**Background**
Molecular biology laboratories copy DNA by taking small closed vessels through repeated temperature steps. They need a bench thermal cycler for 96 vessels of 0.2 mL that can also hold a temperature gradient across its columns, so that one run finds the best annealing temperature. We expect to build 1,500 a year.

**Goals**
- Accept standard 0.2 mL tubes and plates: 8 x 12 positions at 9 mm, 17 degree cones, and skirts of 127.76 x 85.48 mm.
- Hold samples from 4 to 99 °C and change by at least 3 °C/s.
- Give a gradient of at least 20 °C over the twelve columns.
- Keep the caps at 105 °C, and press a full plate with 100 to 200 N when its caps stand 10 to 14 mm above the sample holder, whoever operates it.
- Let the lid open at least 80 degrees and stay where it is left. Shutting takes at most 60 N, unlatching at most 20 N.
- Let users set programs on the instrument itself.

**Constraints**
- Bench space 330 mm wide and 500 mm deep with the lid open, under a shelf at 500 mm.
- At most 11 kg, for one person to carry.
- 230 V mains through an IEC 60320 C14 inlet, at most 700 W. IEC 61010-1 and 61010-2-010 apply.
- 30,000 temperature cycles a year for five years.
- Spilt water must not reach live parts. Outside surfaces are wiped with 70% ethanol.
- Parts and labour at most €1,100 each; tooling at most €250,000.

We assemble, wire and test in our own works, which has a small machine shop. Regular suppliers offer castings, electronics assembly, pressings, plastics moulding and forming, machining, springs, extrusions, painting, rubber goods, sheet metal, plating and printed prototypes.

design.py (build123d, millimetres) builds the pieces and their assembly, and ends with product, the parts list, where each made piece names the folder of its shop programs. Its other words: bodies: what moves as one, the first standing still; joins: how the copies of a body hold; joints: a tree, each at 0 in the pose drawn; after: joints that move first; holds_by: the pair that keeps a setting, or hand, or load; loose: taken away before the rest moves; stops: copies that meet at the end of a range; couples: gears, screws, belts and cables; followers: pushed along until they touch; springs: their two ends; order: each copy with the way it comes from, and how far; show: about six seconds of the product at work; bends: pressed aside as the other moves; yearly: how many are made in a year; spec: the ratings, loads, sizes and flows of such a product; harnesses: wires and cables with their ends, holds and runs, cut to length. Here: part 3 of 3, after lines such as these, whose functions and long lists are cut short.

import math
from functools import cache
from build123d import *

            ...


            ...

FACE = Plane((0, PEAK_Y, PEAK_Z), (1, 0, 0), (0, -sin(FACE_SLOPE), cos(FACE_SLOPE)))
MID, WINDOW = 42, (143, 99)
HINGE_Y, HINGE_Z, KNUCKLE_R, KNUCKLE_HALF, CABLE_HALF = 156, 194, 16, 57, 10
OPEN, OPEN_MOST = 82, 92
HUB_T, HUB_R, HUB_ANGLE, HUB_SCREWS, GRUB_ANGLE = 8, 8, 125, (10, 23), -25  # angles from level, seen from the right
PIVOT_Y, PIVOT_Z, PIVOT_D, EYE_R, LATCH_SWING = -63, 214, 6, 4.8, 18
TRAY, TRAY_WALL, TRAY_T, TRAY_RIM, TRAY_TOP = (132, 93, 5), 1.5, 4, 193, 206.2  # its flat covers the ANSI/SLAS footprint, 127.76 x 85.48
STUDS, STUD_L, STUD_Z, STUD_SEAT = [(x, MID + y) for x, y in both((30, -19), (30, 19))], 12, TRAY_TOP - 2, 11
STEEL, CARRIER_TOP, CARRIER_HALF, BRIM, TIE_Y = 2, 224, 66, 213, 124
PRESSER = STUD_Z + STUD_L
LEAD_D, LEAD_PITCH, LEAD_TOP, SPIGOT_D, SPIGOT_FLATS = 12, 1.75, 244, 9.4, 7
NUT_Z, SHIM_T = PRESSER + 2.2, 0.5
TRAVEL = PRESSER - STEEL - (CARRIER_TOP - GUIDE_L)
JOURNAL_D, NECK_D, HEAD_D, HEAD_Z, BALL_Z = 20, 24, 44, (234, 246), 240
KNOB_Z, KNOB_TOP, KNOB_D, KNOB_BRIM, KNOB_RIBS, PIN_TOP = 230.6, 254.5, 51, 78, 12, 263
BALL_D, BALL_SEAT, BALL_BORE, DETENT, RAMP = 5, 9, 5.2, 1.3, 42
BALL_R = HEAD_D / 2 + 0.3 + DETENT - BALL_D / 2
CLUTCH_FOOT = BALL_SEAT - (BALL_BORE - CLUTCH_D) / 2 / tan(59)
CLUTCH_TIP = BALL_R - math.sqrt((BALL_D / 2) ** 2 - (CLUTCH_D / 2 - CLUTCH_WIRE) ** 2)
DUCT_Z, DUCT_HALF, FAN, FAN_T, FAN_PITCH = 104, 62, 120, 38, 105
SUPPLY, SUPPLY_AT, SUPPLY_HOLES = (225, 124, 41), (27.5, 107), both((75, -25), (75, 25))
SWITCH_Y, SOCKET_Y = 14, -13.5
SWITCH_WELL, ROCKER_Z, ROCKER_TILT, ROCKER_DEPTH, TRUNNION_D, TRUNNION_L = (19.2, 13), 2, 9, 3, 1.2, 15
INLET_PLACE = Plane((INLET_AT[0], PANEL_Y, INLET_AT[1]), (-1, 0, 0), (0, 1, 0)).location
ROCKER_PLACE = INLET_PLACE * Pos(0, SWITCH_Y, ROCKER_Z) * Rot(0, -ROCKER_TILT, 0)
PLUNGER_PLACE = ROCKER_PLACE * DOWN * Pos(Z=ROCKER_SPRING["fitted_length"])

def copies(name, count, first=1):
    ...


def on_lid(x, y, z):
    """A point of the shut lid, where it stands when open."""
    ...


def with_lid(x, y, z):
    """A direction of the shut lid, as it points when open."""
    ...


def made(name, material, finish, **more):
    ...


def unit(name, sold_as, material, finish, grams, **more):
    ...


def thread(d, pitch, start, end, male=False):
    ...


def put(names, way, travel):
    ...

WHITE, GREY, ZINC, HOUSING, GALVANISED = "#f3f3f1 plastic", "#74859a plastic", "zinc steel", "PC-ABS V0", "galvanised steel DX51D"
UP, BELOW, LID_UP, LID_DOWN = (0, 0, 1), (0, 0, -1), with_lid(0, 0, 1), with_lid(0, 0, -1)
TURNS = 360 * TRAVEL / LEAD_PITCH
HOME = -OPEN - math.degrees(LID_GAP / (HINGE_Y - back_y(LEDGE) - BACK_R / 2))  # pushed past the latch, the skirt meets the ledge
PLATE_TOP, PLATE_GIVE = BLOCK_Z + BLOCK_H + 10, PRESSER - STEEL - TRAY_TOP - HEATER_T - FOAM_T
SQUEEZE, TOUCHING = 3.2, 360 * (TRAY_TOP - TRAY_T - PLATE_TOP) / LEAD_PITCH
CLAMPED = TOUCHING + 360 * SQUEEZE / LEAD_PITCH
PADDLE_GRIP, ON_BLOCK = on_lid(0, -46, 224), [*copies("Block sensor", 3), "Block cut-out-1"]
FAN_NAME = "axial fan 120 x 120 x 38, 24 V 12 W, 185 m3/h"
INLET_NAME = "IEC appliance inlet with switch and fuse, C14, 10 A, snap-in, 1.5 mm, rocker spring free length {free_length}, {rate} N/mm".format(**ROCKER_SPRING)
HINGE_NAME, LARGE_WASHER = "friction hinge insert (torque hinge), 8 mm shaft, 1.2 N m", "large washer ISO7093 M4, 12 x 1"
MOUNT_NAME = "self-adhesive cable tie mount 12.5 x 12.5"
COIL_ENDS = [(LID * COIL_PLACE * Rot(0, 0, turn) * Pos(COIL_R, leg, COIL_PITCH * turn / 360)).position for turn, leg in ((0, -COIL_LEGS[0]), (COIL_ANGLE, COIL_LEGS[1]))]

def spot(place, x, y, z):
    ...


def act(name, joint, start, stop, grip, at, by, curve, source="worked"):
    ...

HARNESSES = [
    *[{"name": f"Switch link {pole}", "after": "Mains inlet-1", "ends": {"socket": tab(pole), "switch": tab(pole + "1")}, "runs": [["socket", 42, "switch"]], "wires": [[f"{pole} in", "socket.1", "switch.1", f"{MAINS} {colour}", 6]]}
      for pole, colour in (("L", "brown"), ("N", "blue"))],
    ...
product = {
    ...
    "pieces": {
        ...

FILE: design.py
        **made("Latch", HOUSING, GREY), **made("Knob", "acetal (POM)", GREY), **made("Knob ring", "acetal (POM)", GREY),
        **made("Block frame", "PPS-GF40", "#7d8c96 plastic"),
        **made("Foot", "rubber EPDM", "#74859a rubber"),
        **made("Lid gasket", "foam", "black rubber"),  # soft moulded silicone sponge, 40 kPa at 30% squeeze
        **made("Deck gasket", "foam", "grey rubber"),  # ultra-soft self-adhesive silicone foam, 20 kPa at most at 40% squeeze
        **made("Block gasket", "foam", "grey rubber"), **made("Sink gasket", "foam", "grey rubber"),  # closed-cell silicone sponge, 50 kPa at 30% squeeze
        **made("Insulating pad", "foam", "grey rubber"),  # self-adhesive silicone foam for 200 C
        **made("Air baffle", "foam", "grey rubber"),  # flame-retardant melamine foam
        **made("Board liner", "PET", "white plastic"),  # film with adhesive on both faces
        **made("Chassis", GALVANISED, ZINC), **made("Duct", GALVANISED, ZINC), **made("Display bracket", GALVANISED, ZINC),
        **made("Carrier", GALVANISED, ZINC), **made("Pressure plate", GALVANISED, ZINC), **made("Keeper", "stainless steel 304", "stainless steel"),
        **made("Hinge hub", "mild steel S235", ZINC),
        **made("Heated plate", "aluminium 6061-T6", "aluminium"),
        **made("Block", "aluminium 6061-T6", "dark grey anodised aluminium"),
        **made("Heat sink", "aluminium 6063-T6", "aluminium"),
        **made("Drive nut", "brass C360", "brass", threads=[thread(LEAD_D, LEAD_PITCH, (0, 0, NUT_Z), (0, 0, HEAD_Z[1]))]),
        **made("Lead screw", "stainless steel 303", "stainless steel", threads=[thread(LEAD_D, LEAD_PITCH, (0, 0, 0), (0, 0, LEAD_TOP - PRESSER), True)]),
        **made("Latch pin", "stainless steel 303", "stainless steel"),  # cold-drawn bar, yield 400 MPa
        **made("Latch spring", "spring steel", ZINC), **made("Plate spring", "spring steel", ZINC), **made("Clutch spring", "spring steel", ZINC),
        **made("Main board", "FR4", "green plastic"), **made("Stack board", "FR4", "green plastic"),
        **unit("Power supply", "enclosed power supply 24 V 600 W, 25 A, 225 x 124 x 41", "aluminium", "aluminium", 980, threads=[thread(4, 0.7, (x, y, 0), (x, y, 4)) for x, y in SUPPLY_HOLES]),
        **unit("Mains inlet", INLET_NAME, "PA6", "black plastic", 24), **unit("Mains rocker", INLET_NAME, "PA6", "black plastic", 3),
        **unit("Rocker plunger", INLET_NAME, "brass", "brass", 0.4), **unit("Rocker spring", INLET_NAME, "spring steel", "steel", 0.1),
        **unit("Fan frame", FAN_NAME, "PBT-GF30", "black plastic", 180), **unit("Fan rotor", FAN_NAME, "PBT-GF30", "black plastic", 124),
        **unit("Display", "7-inch touch display module 800 x 480, UART, 5 V 3 W", "glass", "#10264a plastic", 260),
        **unit("Peltier module", "Peltier module for thermal cycling, 35 x 35 x 4, 12 V 6 A, with centre hole, lapped and matched in height", "alumina", "white plastic", 18),
        **unit("Thermal pad", "self-adhesive graphite thermal pad 35 x 35 x 0.25, with centre hole", "graphite", "dark grey plastic", 0.5),
        **unit("Block sensor", "temperature sensor PT1000 class A, thin film, 9.5 x 1.9 x 0.9", "alumina", "white plastic", 0.1),
        **unit("Block cut-out", "miniature bimetal thermal cut-out 120 C, 2 A, normally closed, 13.5 x 5.4 x 2.4", "PBT-GF30", "white plastic", 0.6),
        **unit("Sink sensor", "temperature sensor NTC 10k in a screw lug", "brass", "black plastic", 2),
        **unit("Sink cut-out", "bimetal thermal cut-out 85 C, normally closed, screw tab", "steel", "black plastic", 3),
        **unit("Lid heater", "self-adhesive foil heater 24 V 72 W, 114 x 78", "polyimide", "#c8781e plastic", 8),
        **unit("Lid sensor", "temperature sensor NTC 10k, flat, to 150 C", "polyimide", "black plastic", 1),
        **unit("Lid cut-out", "bimetal thermal cut-out 130 C, 5 A, normally closed", "steel", "white plastic", 3),
        **unit("Hinge body", HINGE_NAME, "steel", "steel", 19), **unit("Hinge shaft", HINGE_NAME, "steel", "steel", 14),
        **unit("Plate stud", "tapped weld stud 6 x 12, M4, aluminium", "aluminium", "aluminium", 0.6, threads=[thread(4, 0.7, (0, 0, 0), (0, 0, STUD_L))]),
        **unit("Disc spring", "disc spring DIN 2093 A, 14 x 7.2 x 0.8, 797 N", "spring steel", "blackened steel", 0.7, flexible=True),
        **unit("Clamp washer", "large washer ISO7093 M3, 9 x 0.8, 300 HV", "steel", ZINC, 0.35),
        **unit("Thrust washer", "shim ring DIN 988 20 x 28 x 0.5", "steel", "steel", 1.2),
        **unit("Spigot washer", LARGE_WASHER, "steel", ZINC, 0.8), **unit("Guide washer", LARGE_WASHER, "steel", ZINC, 0.8),
        **unit("Earth lock washer", "spring lock washer M4, DIN 127 B, 4.1 x 7.6 x 0.9", "spring steel", ZINC, 0.2),
        **unit("Tie mount", MOUNT_NAME, "PA6", "white plastic", 0.3), **unit("Mains tie mount", MOUNT_NAME, "PA6", "white plastic", 0.3),
        **unit("Circlip", "shaft circlip DIN 471 20 x 1.2, groove 19 x 1.3", "spring steel", "blackened steel", 1.3),
        **unit("PCR plate", "PCR plate, 96 x 0.2 mL, unskirted", "PP", "#d9dbdc plastic", 22, prop=True),
        "Panel screw": {"bought": "TAPPING 3.5x13", "finish": "blackened steel"},
        "Clamp screw": {"bought": "ISO4762 M3x20", "finish": "stainless steel"},  # A2-70, which leads little heat from block to sink
        **{name: {"bought": size} for size, names in {
            "TAPPING 4.2x16": ["Foot screw"], "TAPPING 2.9x9.5": ["Deck screw"], "TAPPING 3.5x9.5": ["Keeper screw"], "TAPPING 3.5x13": ["Bracket screw", "Carrier screw"],
            "ISO7045 M3x6": ["Board screw", "Sensor screw", "Hinge screw"], "ISO7045 M3x8": ["Stack screw"], "ISO7045 M3x10": ["Frame screw"],
            "ISO7045 M4x5": ["Supply screw"], "ISO7045 M4x8": ["Chassis screw"], "ISO7045 M4x10": ["Sink screw", "Shell screw"], "ISO7045 M4x45": ["Fan screw"],
            "ISO7380 M4x8": ["Guide screw", "Spigot screw", "Stud screw", "Hub screw"], "ISO4026 M4x6": ["Hub set screw"], "ISO4032 M4": ["Earth nut"], "ISO7089 M4": ["Stud washer"],
            "CLINCH M4": ["Press nut"], "STANDOFF M3x8": ["Board standoff"], "STANDOFF M4x22": ["Guide post"], "STUD M4x12": ["Earth stud"], "INSERT M4x6": ["Insert"], "INSERT M3x4": ["Hinge insert"],
            "DIN6799 4": ["Pin clip"], "BALL 5": ["Clutch ball"], "ISO2338 3x28": ["Height pin"], "ISO2338 2x5": ["Stop pin"]}.items() for name in names},
    },
    "bodies": {
        "frame": ["Base-1"],
        "lid": ["Lid cover-1", "Lid panel-1", "Lid gasket-1", "Carrier-1", "Latch pin-1", "Latch spring-1", *copies("Panel screw", 8), *copies("Carrier screw", 4), *copies("Hinge shaft", 2),
                *copies("Pin clip", 2), *copies("Guide post", 2), *copies("Guide washer", 2), *copies("Guide screw", 2), *copies("Hinge hub", 2), *copies("Hub screw", 4), *copies("Hub set screw", 2)],
        "latch": ["Latch-1"],
        "nut": ["Drive nut-1", "Thrust washer-1", "Circlip-1", "Stop pin-1", *copies("Clutch spring", 2)],
        "knob": ["Knob-1", "Knob ring-1"], "ball 1": ["Clutch ball-1"], "ball 2": ["Clutch ball-2"],
        "presser": ["Lead screw-1", "Height pin-1", "Pressure plate-1", "Spigot washer-1", "Spigot screw-1", "Stop pin-2"],
        "platen": ["Heated plate-1", "Lid heater-1", "Insulating pad-1", "Lid sensor-1", "Lid cut-out-1", *copies("Plate stud", 4), *copies("Plate spring", 4), *copies("Stud washer", 4), *copies("Stud screw", 4)],
        "samples": ["PCR plate-1"], "rotor": ["Fan rotor-1"], "rocker": ["Mains rocker-1", "Rocker spring-1"], "plunger": ["Rocker plunger-1"],
    },
    "joins": [  # clamp, hub, spigot, stud and guide screws also have thread lock; the hinge screws, which end in PC-ABS, a dry nylon patch
        *[[c, "Chassis-1", "press"] for c in copies("Press nut", 6) + copies("Board standoff", 6) + ["Earth stud-1"]],  # self-clinching, as are the guide posts
        *[[c, "Duct-1", "press"] for c in copies("Press nut", 10, 7)], ["Stop pin-1", "Drive nut-1", "press"], ["Stop pin-2", "Pressure plate-1", "press"],
        *[[c, "Upper shell-1", "press"] for c in copies("Insert", 4) + copies("Hinge insert", 6)],  # knurled and melted in
        ["Mains inlet-1", "Chassis-1", "snap"], ["Display-1", "Upper shell-1", "glue"], ["Tie mount-1", "Upper shell-1", "glue"], *[[c, "Chassis-1", "glue"] for c in copies("Mains tie mount", 2)],
        ["Air baffle-1", "Power supply-1", "glue"], ["Deck gasket-1", "Deck-1", "glue"], ["Sink gasket-1", "Block frame-1", "glue"], ["Board liner-1", "Heat sink-1", "glue"], ["Board liner-1", "Stack board-1", "glue"],
        *[[c, "Block-1", "glue"] for c in ON_BLOCK], *[[c, "Stack board-1", "solder"] for c in ON_BLOCK + copies("Peltier module", 6)],
        *[[c, "Heat sink-1", "glue"] for c in copies("Thermal pad", 6)], *[[f"Thermal pad-{k + 6}", f"Peltier module-{k}", "glue"] for k in range(1, 7)],
        ["Lid gasket-1", "Lid panel-1", "glue"], *[[c, "Carrier-1", "press"] for c in copies("Guide post", 2)],
        ["Knob ring-1", "Knob-1", "weld"], ["Circlip-1", "Drive nut-1", "snap"], ["Height pin-1", "Lead screw-1", "glue"],
        *[[c, "Heated plate-1", "weld"] for c in copies("Plate stud", 4)], ["Lid heater-1", "Heated plate-1", "glue"], ["Lid sensor-1", "Heated plate-1", "glue"],
        ["Insulating pad-1", "Lid heater-1", "glue"], ["Lid cut-out-1", "Lid heater-1", "glue"],
    ],
    "joints": [
        {"name": "lid", "type": "hinge", "on": "frame", "moves": "lid", "at": [0, HINGE_Y, HINGE_Z], "axis": [-1, 0, 0], "range": [HOME, OPEN_MOST - OPEN], "after": {"latch": LATCH_SWING}, "holds_by": ["Hinge shaft-1", "Hinge body-1"]},  # both hinges hold, and in shutting the hook's ramp lifts the latch
        {"name": "latch", "type": "hinge", "on": "lid", "moves": "latch", "at": on_lid(0, PIVOT_Y, PIVOT_Z), "axis": [1, 0, 0], "range": [0, LATCH_SWING]},
        {"name": "pressure", "type": "hinge", "on": "lid", "moves": "nut", "at": on_lid(0, MID, CARRIER_TOP), "axis": LID_DOWN, "range": [0, TURNS]},
        {"name": "clutch", "type": "hinge", "on": "nut", "moves": "knob", "at": on_lid(0, MID, BALL_Z), "axis": LID_DOWN, "holds_by": ["Clutch ball-1", "Knob-1"]},  # both balls hold; balls, thread and thrust washer are greased
        *[{"name": f"ball {k}", "type": "slide", "on": "nut", "moves": f"ball {k}", "at": on_lid(s * BALL_R, MID, BALL_Z), "axis": [-s, 0, 0], "range": [0, DETENT + 0.2]} for k, s in ((1, 1), (2, -1))],
        {"name": "height", "type": "slide", "on": "lid", "moves": "presser", "at": on_lid(0, MID, PRESSER), "axis": LID_DOWN, "range": [0, TRAVEL]},
        {"name": "give", "type": "slide", "on": "presser", "moves": "platen", "at": on_lid(0, MID, TRAY_TOP), "axis": LID_UP, "range": [0, PLATE_GIVE]},
        {"name": "load", "type": "slide", "on": "frame", "moves": "samples", "at": [0, MID, PLATE_TOP], "axis": [0, 0, 1], "range": [0, 240], "loose": True},
        {"name": "fan", "type": "hinge", "on": "frame", "moves": "rotor", "at": [0, MID, DUCT_Z - FAN_T / 2], "axis": [0, 0, 1]},
        {"name": "power", "type": "hinge", "on": "frame", "moves": "rocker", "at": list(ROCKER_PLACE.position), "axis": [0, 0, 1], "range": [0, 2 * ROCKER_TILT], "holds_by": ["Rocker plunger-1", "Mains inlet-1"]},
        {"name": "click", "type": "slide", "on": "rocker", "moves": "plunger", "at": list(PLUNGER_PLACE.position), "axis": [sin(ROCKER_TILT), cos(ROCKER_TILT), 0], "range": [0, 1]},  # plunger and cam come greased
    ],
    "stops": [
        {"joint": "lid", "at": HOME, "between": ["Lid cover-1", "Upper shell-1"]}, {"joint": "lid", "at": OPEN_MOST - OPEN, "between": ["Lid cover-1", "Upper shell-1"]},
        {"joint": "latch", "at": 0, "between": ["Latch-1", "Lid cover-1"]}, {"joint": "latch", "at": LATCH_SWING, "between": ["Latch-1", "Lid panel-1"]},
        {"joint": "pressure", "at": 0, "between": ["Stop pin-1", "Stop pin-2"]}, {"joint": "height", "at": TRAVEL, "between": ["Pressure plate-1", "Guide washer-1"]},
        {"joint": "give", "at": 0, "between": ["Stud washer-1", "Pressure plate-1"]}, {"joint": "give", "at": PLATE_GIVE, "between": ["Insulating pad-1", "Pressure plate-1"]},  # the pad is a soft stop and gives a little further
        *[{"joint": "power", "at": at, "between": ["Mains rocker-1", "Mains inlet-1"]} for at in (0, 2 * ROCKER_TILT)],
    ],
    "bends": [["Lid gasket-1", "Deck-1"]],
    "couples": [{"follows": "height", "drive": "pressure", "ratio": LEAD_PITCH / 360, "between": ["Lead screw-1", "Drive nut-1"], "left": True}],
    "followers": [*[{"joint": f"ball {k}", "between": [f"Clutch ball-{k}", "Knob-1"], "toward": -1} for k in (1, 2)], {"joint": "click", "between": ["Rocker plunger-1", "Mains inlet-1"], "toward": -1}],
    "springs": [
        {"copy": "Latch spring-1", "from": ["latch", list(COIL_ENDS[0])], "to": ["lid", list(COIL_ENDS[1])]},
        *[{"copy": f"Clutch spring-{k}", "from": ["nut", on_lid(s * CLUTCH_FOOT, MID, BALL_Z)], "to": [f"ball {k}", on_lid(s * CLUTCH_TIP, MID, BALL_Z)]} for k, s in ((1, 1), (2, -1))],
        *[{"copy": f"Plate spring-{k}", "from": ["platen", on_lid(x, y, STUD_Z)], "to": ["presser", on_lid(x, y, PRESSER - STEEL)]} for k, (x, y) in enumerate(STUDS, 1)],
        {"copy": "Rocker spring-1", "from": ["rocker", list(ROCKER_PLACE.position)], "to": ["plunger", list(PLUNGER_PLACE.position)]},
    ],
    "order": [
        {"group": "block", "steps": [{"put": ["Block-1"]}, put(copies("Block sensor", 3), BELOW, 10), put("Block cut-out-1", (1, 0, 0), 10)]},
        {"group": "surround", "steps": [{"put": ["Block frame-1"]}, put("Sink gasket-1", BELOW, 10)]},

        {"group": "stack", "steps": [  # the leads are soldered once board and block are screwed down
            {"put": ["Heat sink-1"]}, put(copies("Thermal pad", 6), UP, 10), put("Board liner-1", UP, 10), put("Stack board-1", UP, 20), put(copies("Stack screw", 2), UP, 15),
            put(copies("Peltier module", 6), UP, 20), put(copies("Thermal pad", 12, 7), UP, 10), put("@block", UP, 20),
            put(copies("Disc spring", 6), BELOW, 55), put(copies("Disc spring", 12, 7), BELOW, 55), put(copies("Clamp washer", 6), BELOW, 55), put(copies("Clamp screw", 6), BELOW, 70),
            put("Block gasket-1", UP, 25), put("@surround", UP, 25), put(copies("Frame screw", 4), UP, 30), put(["Sink sensor-1", "Sink cut-out-1"], UP, 15), put(copies("Sensor screw", 2), UP, 15)]},
        {"group": "blower", "steps": [{"put": ["Duct-1"]}, put(copies("Press nut", 10, 7), UP, 10), put(["Fan frame-1", "Fan rotor-1"], BELOW, 20), put(copies("Fan screw", 4), BELOW, 60)]},
        {"group": "works", "steps": [
            {"put": ["Chassis-1"]}, put(copies("Press nut", 4), UP, 10), put(copies("Press nut", 6, 5), (0, -1, 0), 10), put(copies("Board standoff", 6), (-1, 0, 0), 15), put("Earth stud-1", (-1, 0, 0), 20),
            put("Power supply-1", (-1, 0, 0), 30), put(copies("Supply screw", 4), (1, 0, 0), 15), put("Air baffle-1", (-1, 0, 0), 30), put(copies("Mains tie mount", 2), (1, 0, 0), 10),
            put(["Mains inlet-1", "Mains rocker-1", "Rocker spring-1", "Rocker plunger-1"], (0, 1, 0), 40), put("Earth lock washer-1", (1, 0, 0), 15), put("Earth nut-1", (1, 0, 0), 15),
            put("@blower", (0, -1, 0), 240), put("@stack", UP, 60), put(copies("Sink screw", 4), BELOW, 120), {"put": ["Main board-1"], "path": [[0, -10, 0], [40, 0, 0]]}, put(copies("Board screw", 6), (1, 0, 0), 20)]},
        {"group": "bolt", "steps": [
            {"put": ["Carrier-1"]}, put(copies("Guide post", 2), LID_UP, 25), *[put(f"Hinge hub-{k}", (s, 0, 0), 15) for k, s in ((1, 1), (2, -1))], put(copies("Hub screw", 2), (-1, 0, 0), 15), put(copies("Hub screw", 4, 3), (1, 0, 0), 15),
            put(copies("Hub set screw", 2), with_lid(0, cos(GRUB_ANGLE), sin(GRUB_ANGLE)), 15),  # tightened from behind once the lid is hung and shut
            put("Latch-1", LID_UP, 30), put("Latch spring-1", with_lid(0, 1, -0.6), 25), put("Latch pin-1", (1, 0, 0), 145), put(copies("Pin clip", 2), with_lid(0, 1, 0), 12)]},
        {"group": "knob", "steps": [
            {"put": ["Drive nut-1"]}, put("Stop pin-1", LID_DOWN, 10), *[put(f"Clutch {part}-{k}", (s, 0, 0), 20) for part in ("spring", "ball") for k, s in ((1, 1), (2, -1))], put("Knob-1", LID_UP, 25), put("Knob ring-1", LID_DOWN, 20)]},
        {"group": "presser", "steps": [  # timed to its own drive nut: of the spigot's two ways into the plate, half a pitch apart, it takes the one at which the stop pins overlap by 0.7 or more
            {"put": ["Lead screw-1"]}, put("Height pin-1", LID_UP, 15), put("Pressure plate-1", LID_DOWN, 10), put("Stop pin-2", LID_DOWN, 10), put("Spigot washer-1", LID_DOWN, 10), put("Spigot screw-1", LID_DOWN, 15)]},
        {"group": "platen", "steps": [
            {"put": ["Heated plate-1"]}, put(copies("Plate stud", 4), LID_UP, 15), put("Lid heater-1", LID_UP, 20), put(["Insulating pad-1", "Lid sensor-1", "Lid cut-out-1"], LID_UP, 20),
            put(copies("Plate spring", 4), LID_UP, 20), put("@presser", LID_UP, 20), put(copies("Stud washer", 4), LID_UP, 10), put(copies("Stud screw", 4), LID_UP, 15)]},
        {"group": "lid", "steps": [
            {"put": ["Lid cover-1"]}, {"put": ["@bolt"], "path": [with_lid(0, -2, 0), with_lid(0, -10, -4), with_lid(0, 0, -60)]}, put(copies("Carrier screw", 4), LID_DOWN, 40),
            put("@knob", LID_UP, 20), put("Thrust washer-1", LID_DOWN, 30), put("Circlip-1", LID_DOWN, 30), put("@platen", LID_DOWN, 90),
            put(copies("Guide washer", 2), LID_DOWN, 30), put(copies("Guide screw", 2), LID_DOWN, 40), put("Lid panel-1", LID_DOWN, 45), put(copies("Panel screw", 8), LID_DOWN, 35), put("Lid gasket-1", LID_DOWN, 20)]},
        {"group": "screen", "steps": [{"put": ["Display bracket-1"]}, put("Display-1", FACE.z_dir, 20)]},
        {"group": "deck", "steps": [{"put": ["Deck-1"]}, put("Deck gasket-1", BELOW, 15)]},
        {"group": "top", "steps": [
            {"put": ["Upper shell-1"]}, put(copies("Insert", 4) + copies("Hinge insert", 6), BELOW, 12), {"put": ["Tie mount-1"], "path": [[0, -5, 0], [0, 0, -40]]},
            {"put": ["Keeper-1"], "path": [[0, -9, 0], [0, 0, -40]]}, put(copies("Keeper screw", 2), BELOW, 30),
            put("@screen", BELOW, 190), put(copies("Bracket screw", 4), BELOW, 30), put("@deck", UP, 30), put(copies("Deck screw", 6), BELOW, 30), put("@lid", UP, 50),
            *[{"put": [f"Hinge body-{k}", f"Hinge shaft-{k}"], "path": [[-20.5 * s, 0, 0], [0, 0, -60]]} for k, s in ((1, 1), (2, -1))], put(copies("Hinge screw", 6), BELOW, 40)]},
        {"put": ["Base-1"]}, put(copies("Foot", 4), BELOW, 15), put(copies("Foot screw", 4), BELOW, 25), put("@works", UP, 140), put(copies("Chassis screw", 4), BELOW, 30),
        put("@top", UP, 190), put(copies("Shell screw", 4), BELOW, 160), put(copies("Shell screw", 6, 5), (0, 1, 0), 20), put("PCR plate-1", UP, 25),
    ],
    "show": [
        {"move": {"power": 2 * ROCKER_TILT}, "seconds": 0.3}, {"move": {"latch": LATCH_SWING}, "seconds": 0.3}, {"move": {"lid": -OPEN}, "seconds": 1.3}, {"move": {"latch": 0}, "seconds": 0.3},
        {"move": {"pressure": TOUCHING}, "seconds": 1.4}, {"move": {"pressure": CLAMPED, "give": SQUEEZE}, "seconds": 0.6}, {"move": {"clutch": 90}, "seconds": 0.5},
        {"move": {"fan": 1440}, "light": True, "seconds": 1.5, "steady": True},
    ],
    "harnesses": HARNESSES,
    "spec": {
        "size": [296, None, None], "grams": 9500, "volts": 230, "watts": 600, "hot": {"Lid heater-1": 115, "Block-1": 105},
        "mates": [["Block-1", "tube 0.2 hole"], ["Block-1", "pitch 9"]], "wetted": ["PCR plate-1"], "meets": ["water", "ethanol"], "range_c": [0, 105],
        "work": [{"drive": "pressure", "by": "hand", "out": "height", "travel": TRAVEL, "newtons": 150}],
        "loads": [{"on": "Block-1", "newtons": 150, "way": [0, 0, -1]}],
        "acts": [
            act("key press", "power", 0, 2 * ROCKER_TILT, "Mains rocker-1", spot(INLET_PLACE, 7, SWITCH_Y, 5.5), [["Rocker plunger-1", "Mains inlet-1"], "Rocker spring-1"],
                [[0, 5], [4.5, 4.8], [ROCKER_TILT, 0.9], [13.5, -2.2], [17.8, -2.4], [2 * ROCKER_TILT, 2]]),
            act("lid latch", "latch", 0, LATCH_SWING, "Latch-1", PADDLE_GRIP, ["Latch spring-1", "the hook's friction under the gasket's push"], [[0, 11], [13, 13], [14, 9.5], [LATCH_SWING, 10]]),
            act("open the lid", "lid", -OPEN, 0, "Latch-1", PADDLE_GRIP, [["Hinge shaft-1", "Hinge body-1"], "bought friction hinges"], [[-OPEN, 2], [-81.2, 19], [-40, 16], [0, 11.5]]),
            act("plate in nest", "load", 30, 0, "PCR plate-1", [57, MID, PLATE_TOP], [["PCR plate-1", "Block-1"]], [[30, -0.2], [0.5, -0.2], [0, 3]], "usual values"),
            act("shut the lid", "lid", 0, -OPEN, "Lid cover-1", on_lid(60, -50, 224.5), [["Hinge shaft-1", "Hinge body-1"], "bought friction hinges", ["Lid gasket-1", "Deck-1"]], [[0, 12], [-40, 7], [-80.5, 4], [-81, 24], [-OPEN, 42]]),
            act("turn the knob until it presses", "pressure", 0, CLAMPED, "Knob-1", on_lid(KNOB_D / 2, MID, 245), [["Lead screw-1", "Drive nut-1"], *copies("Plate spring", 4), "reaction of the sample plate"],
                [[0, 10], [TOUCHING, 10], [TOUCHING + 20, 145], [CLAMPED, 315]]),
            act("knob detent", "clutch", 0, 360 / KNOB_RIBS, "Knob-1", on_lid(KNOB_D / 2, MID, 245), [["Clutch ball-1", "Knob-1"], ["Clutch ball-2", "Knob-1"], *copies("Clutch spring", 2)], [[0, 0], [1, 260], [3, 340], [7, 40], [24, 40], [28, -250], [30, 0]]),
            act("take the plate out", "load", 0, 30, "PCR plate-1", [57, MID, PLATE_TOP], [["PCR plate-1", "Block-1"], "tapers that stick after heating"], [[0, 10], [0.5, 0.2], [30, 0.2]], "usual values"),
        ],
    },
}
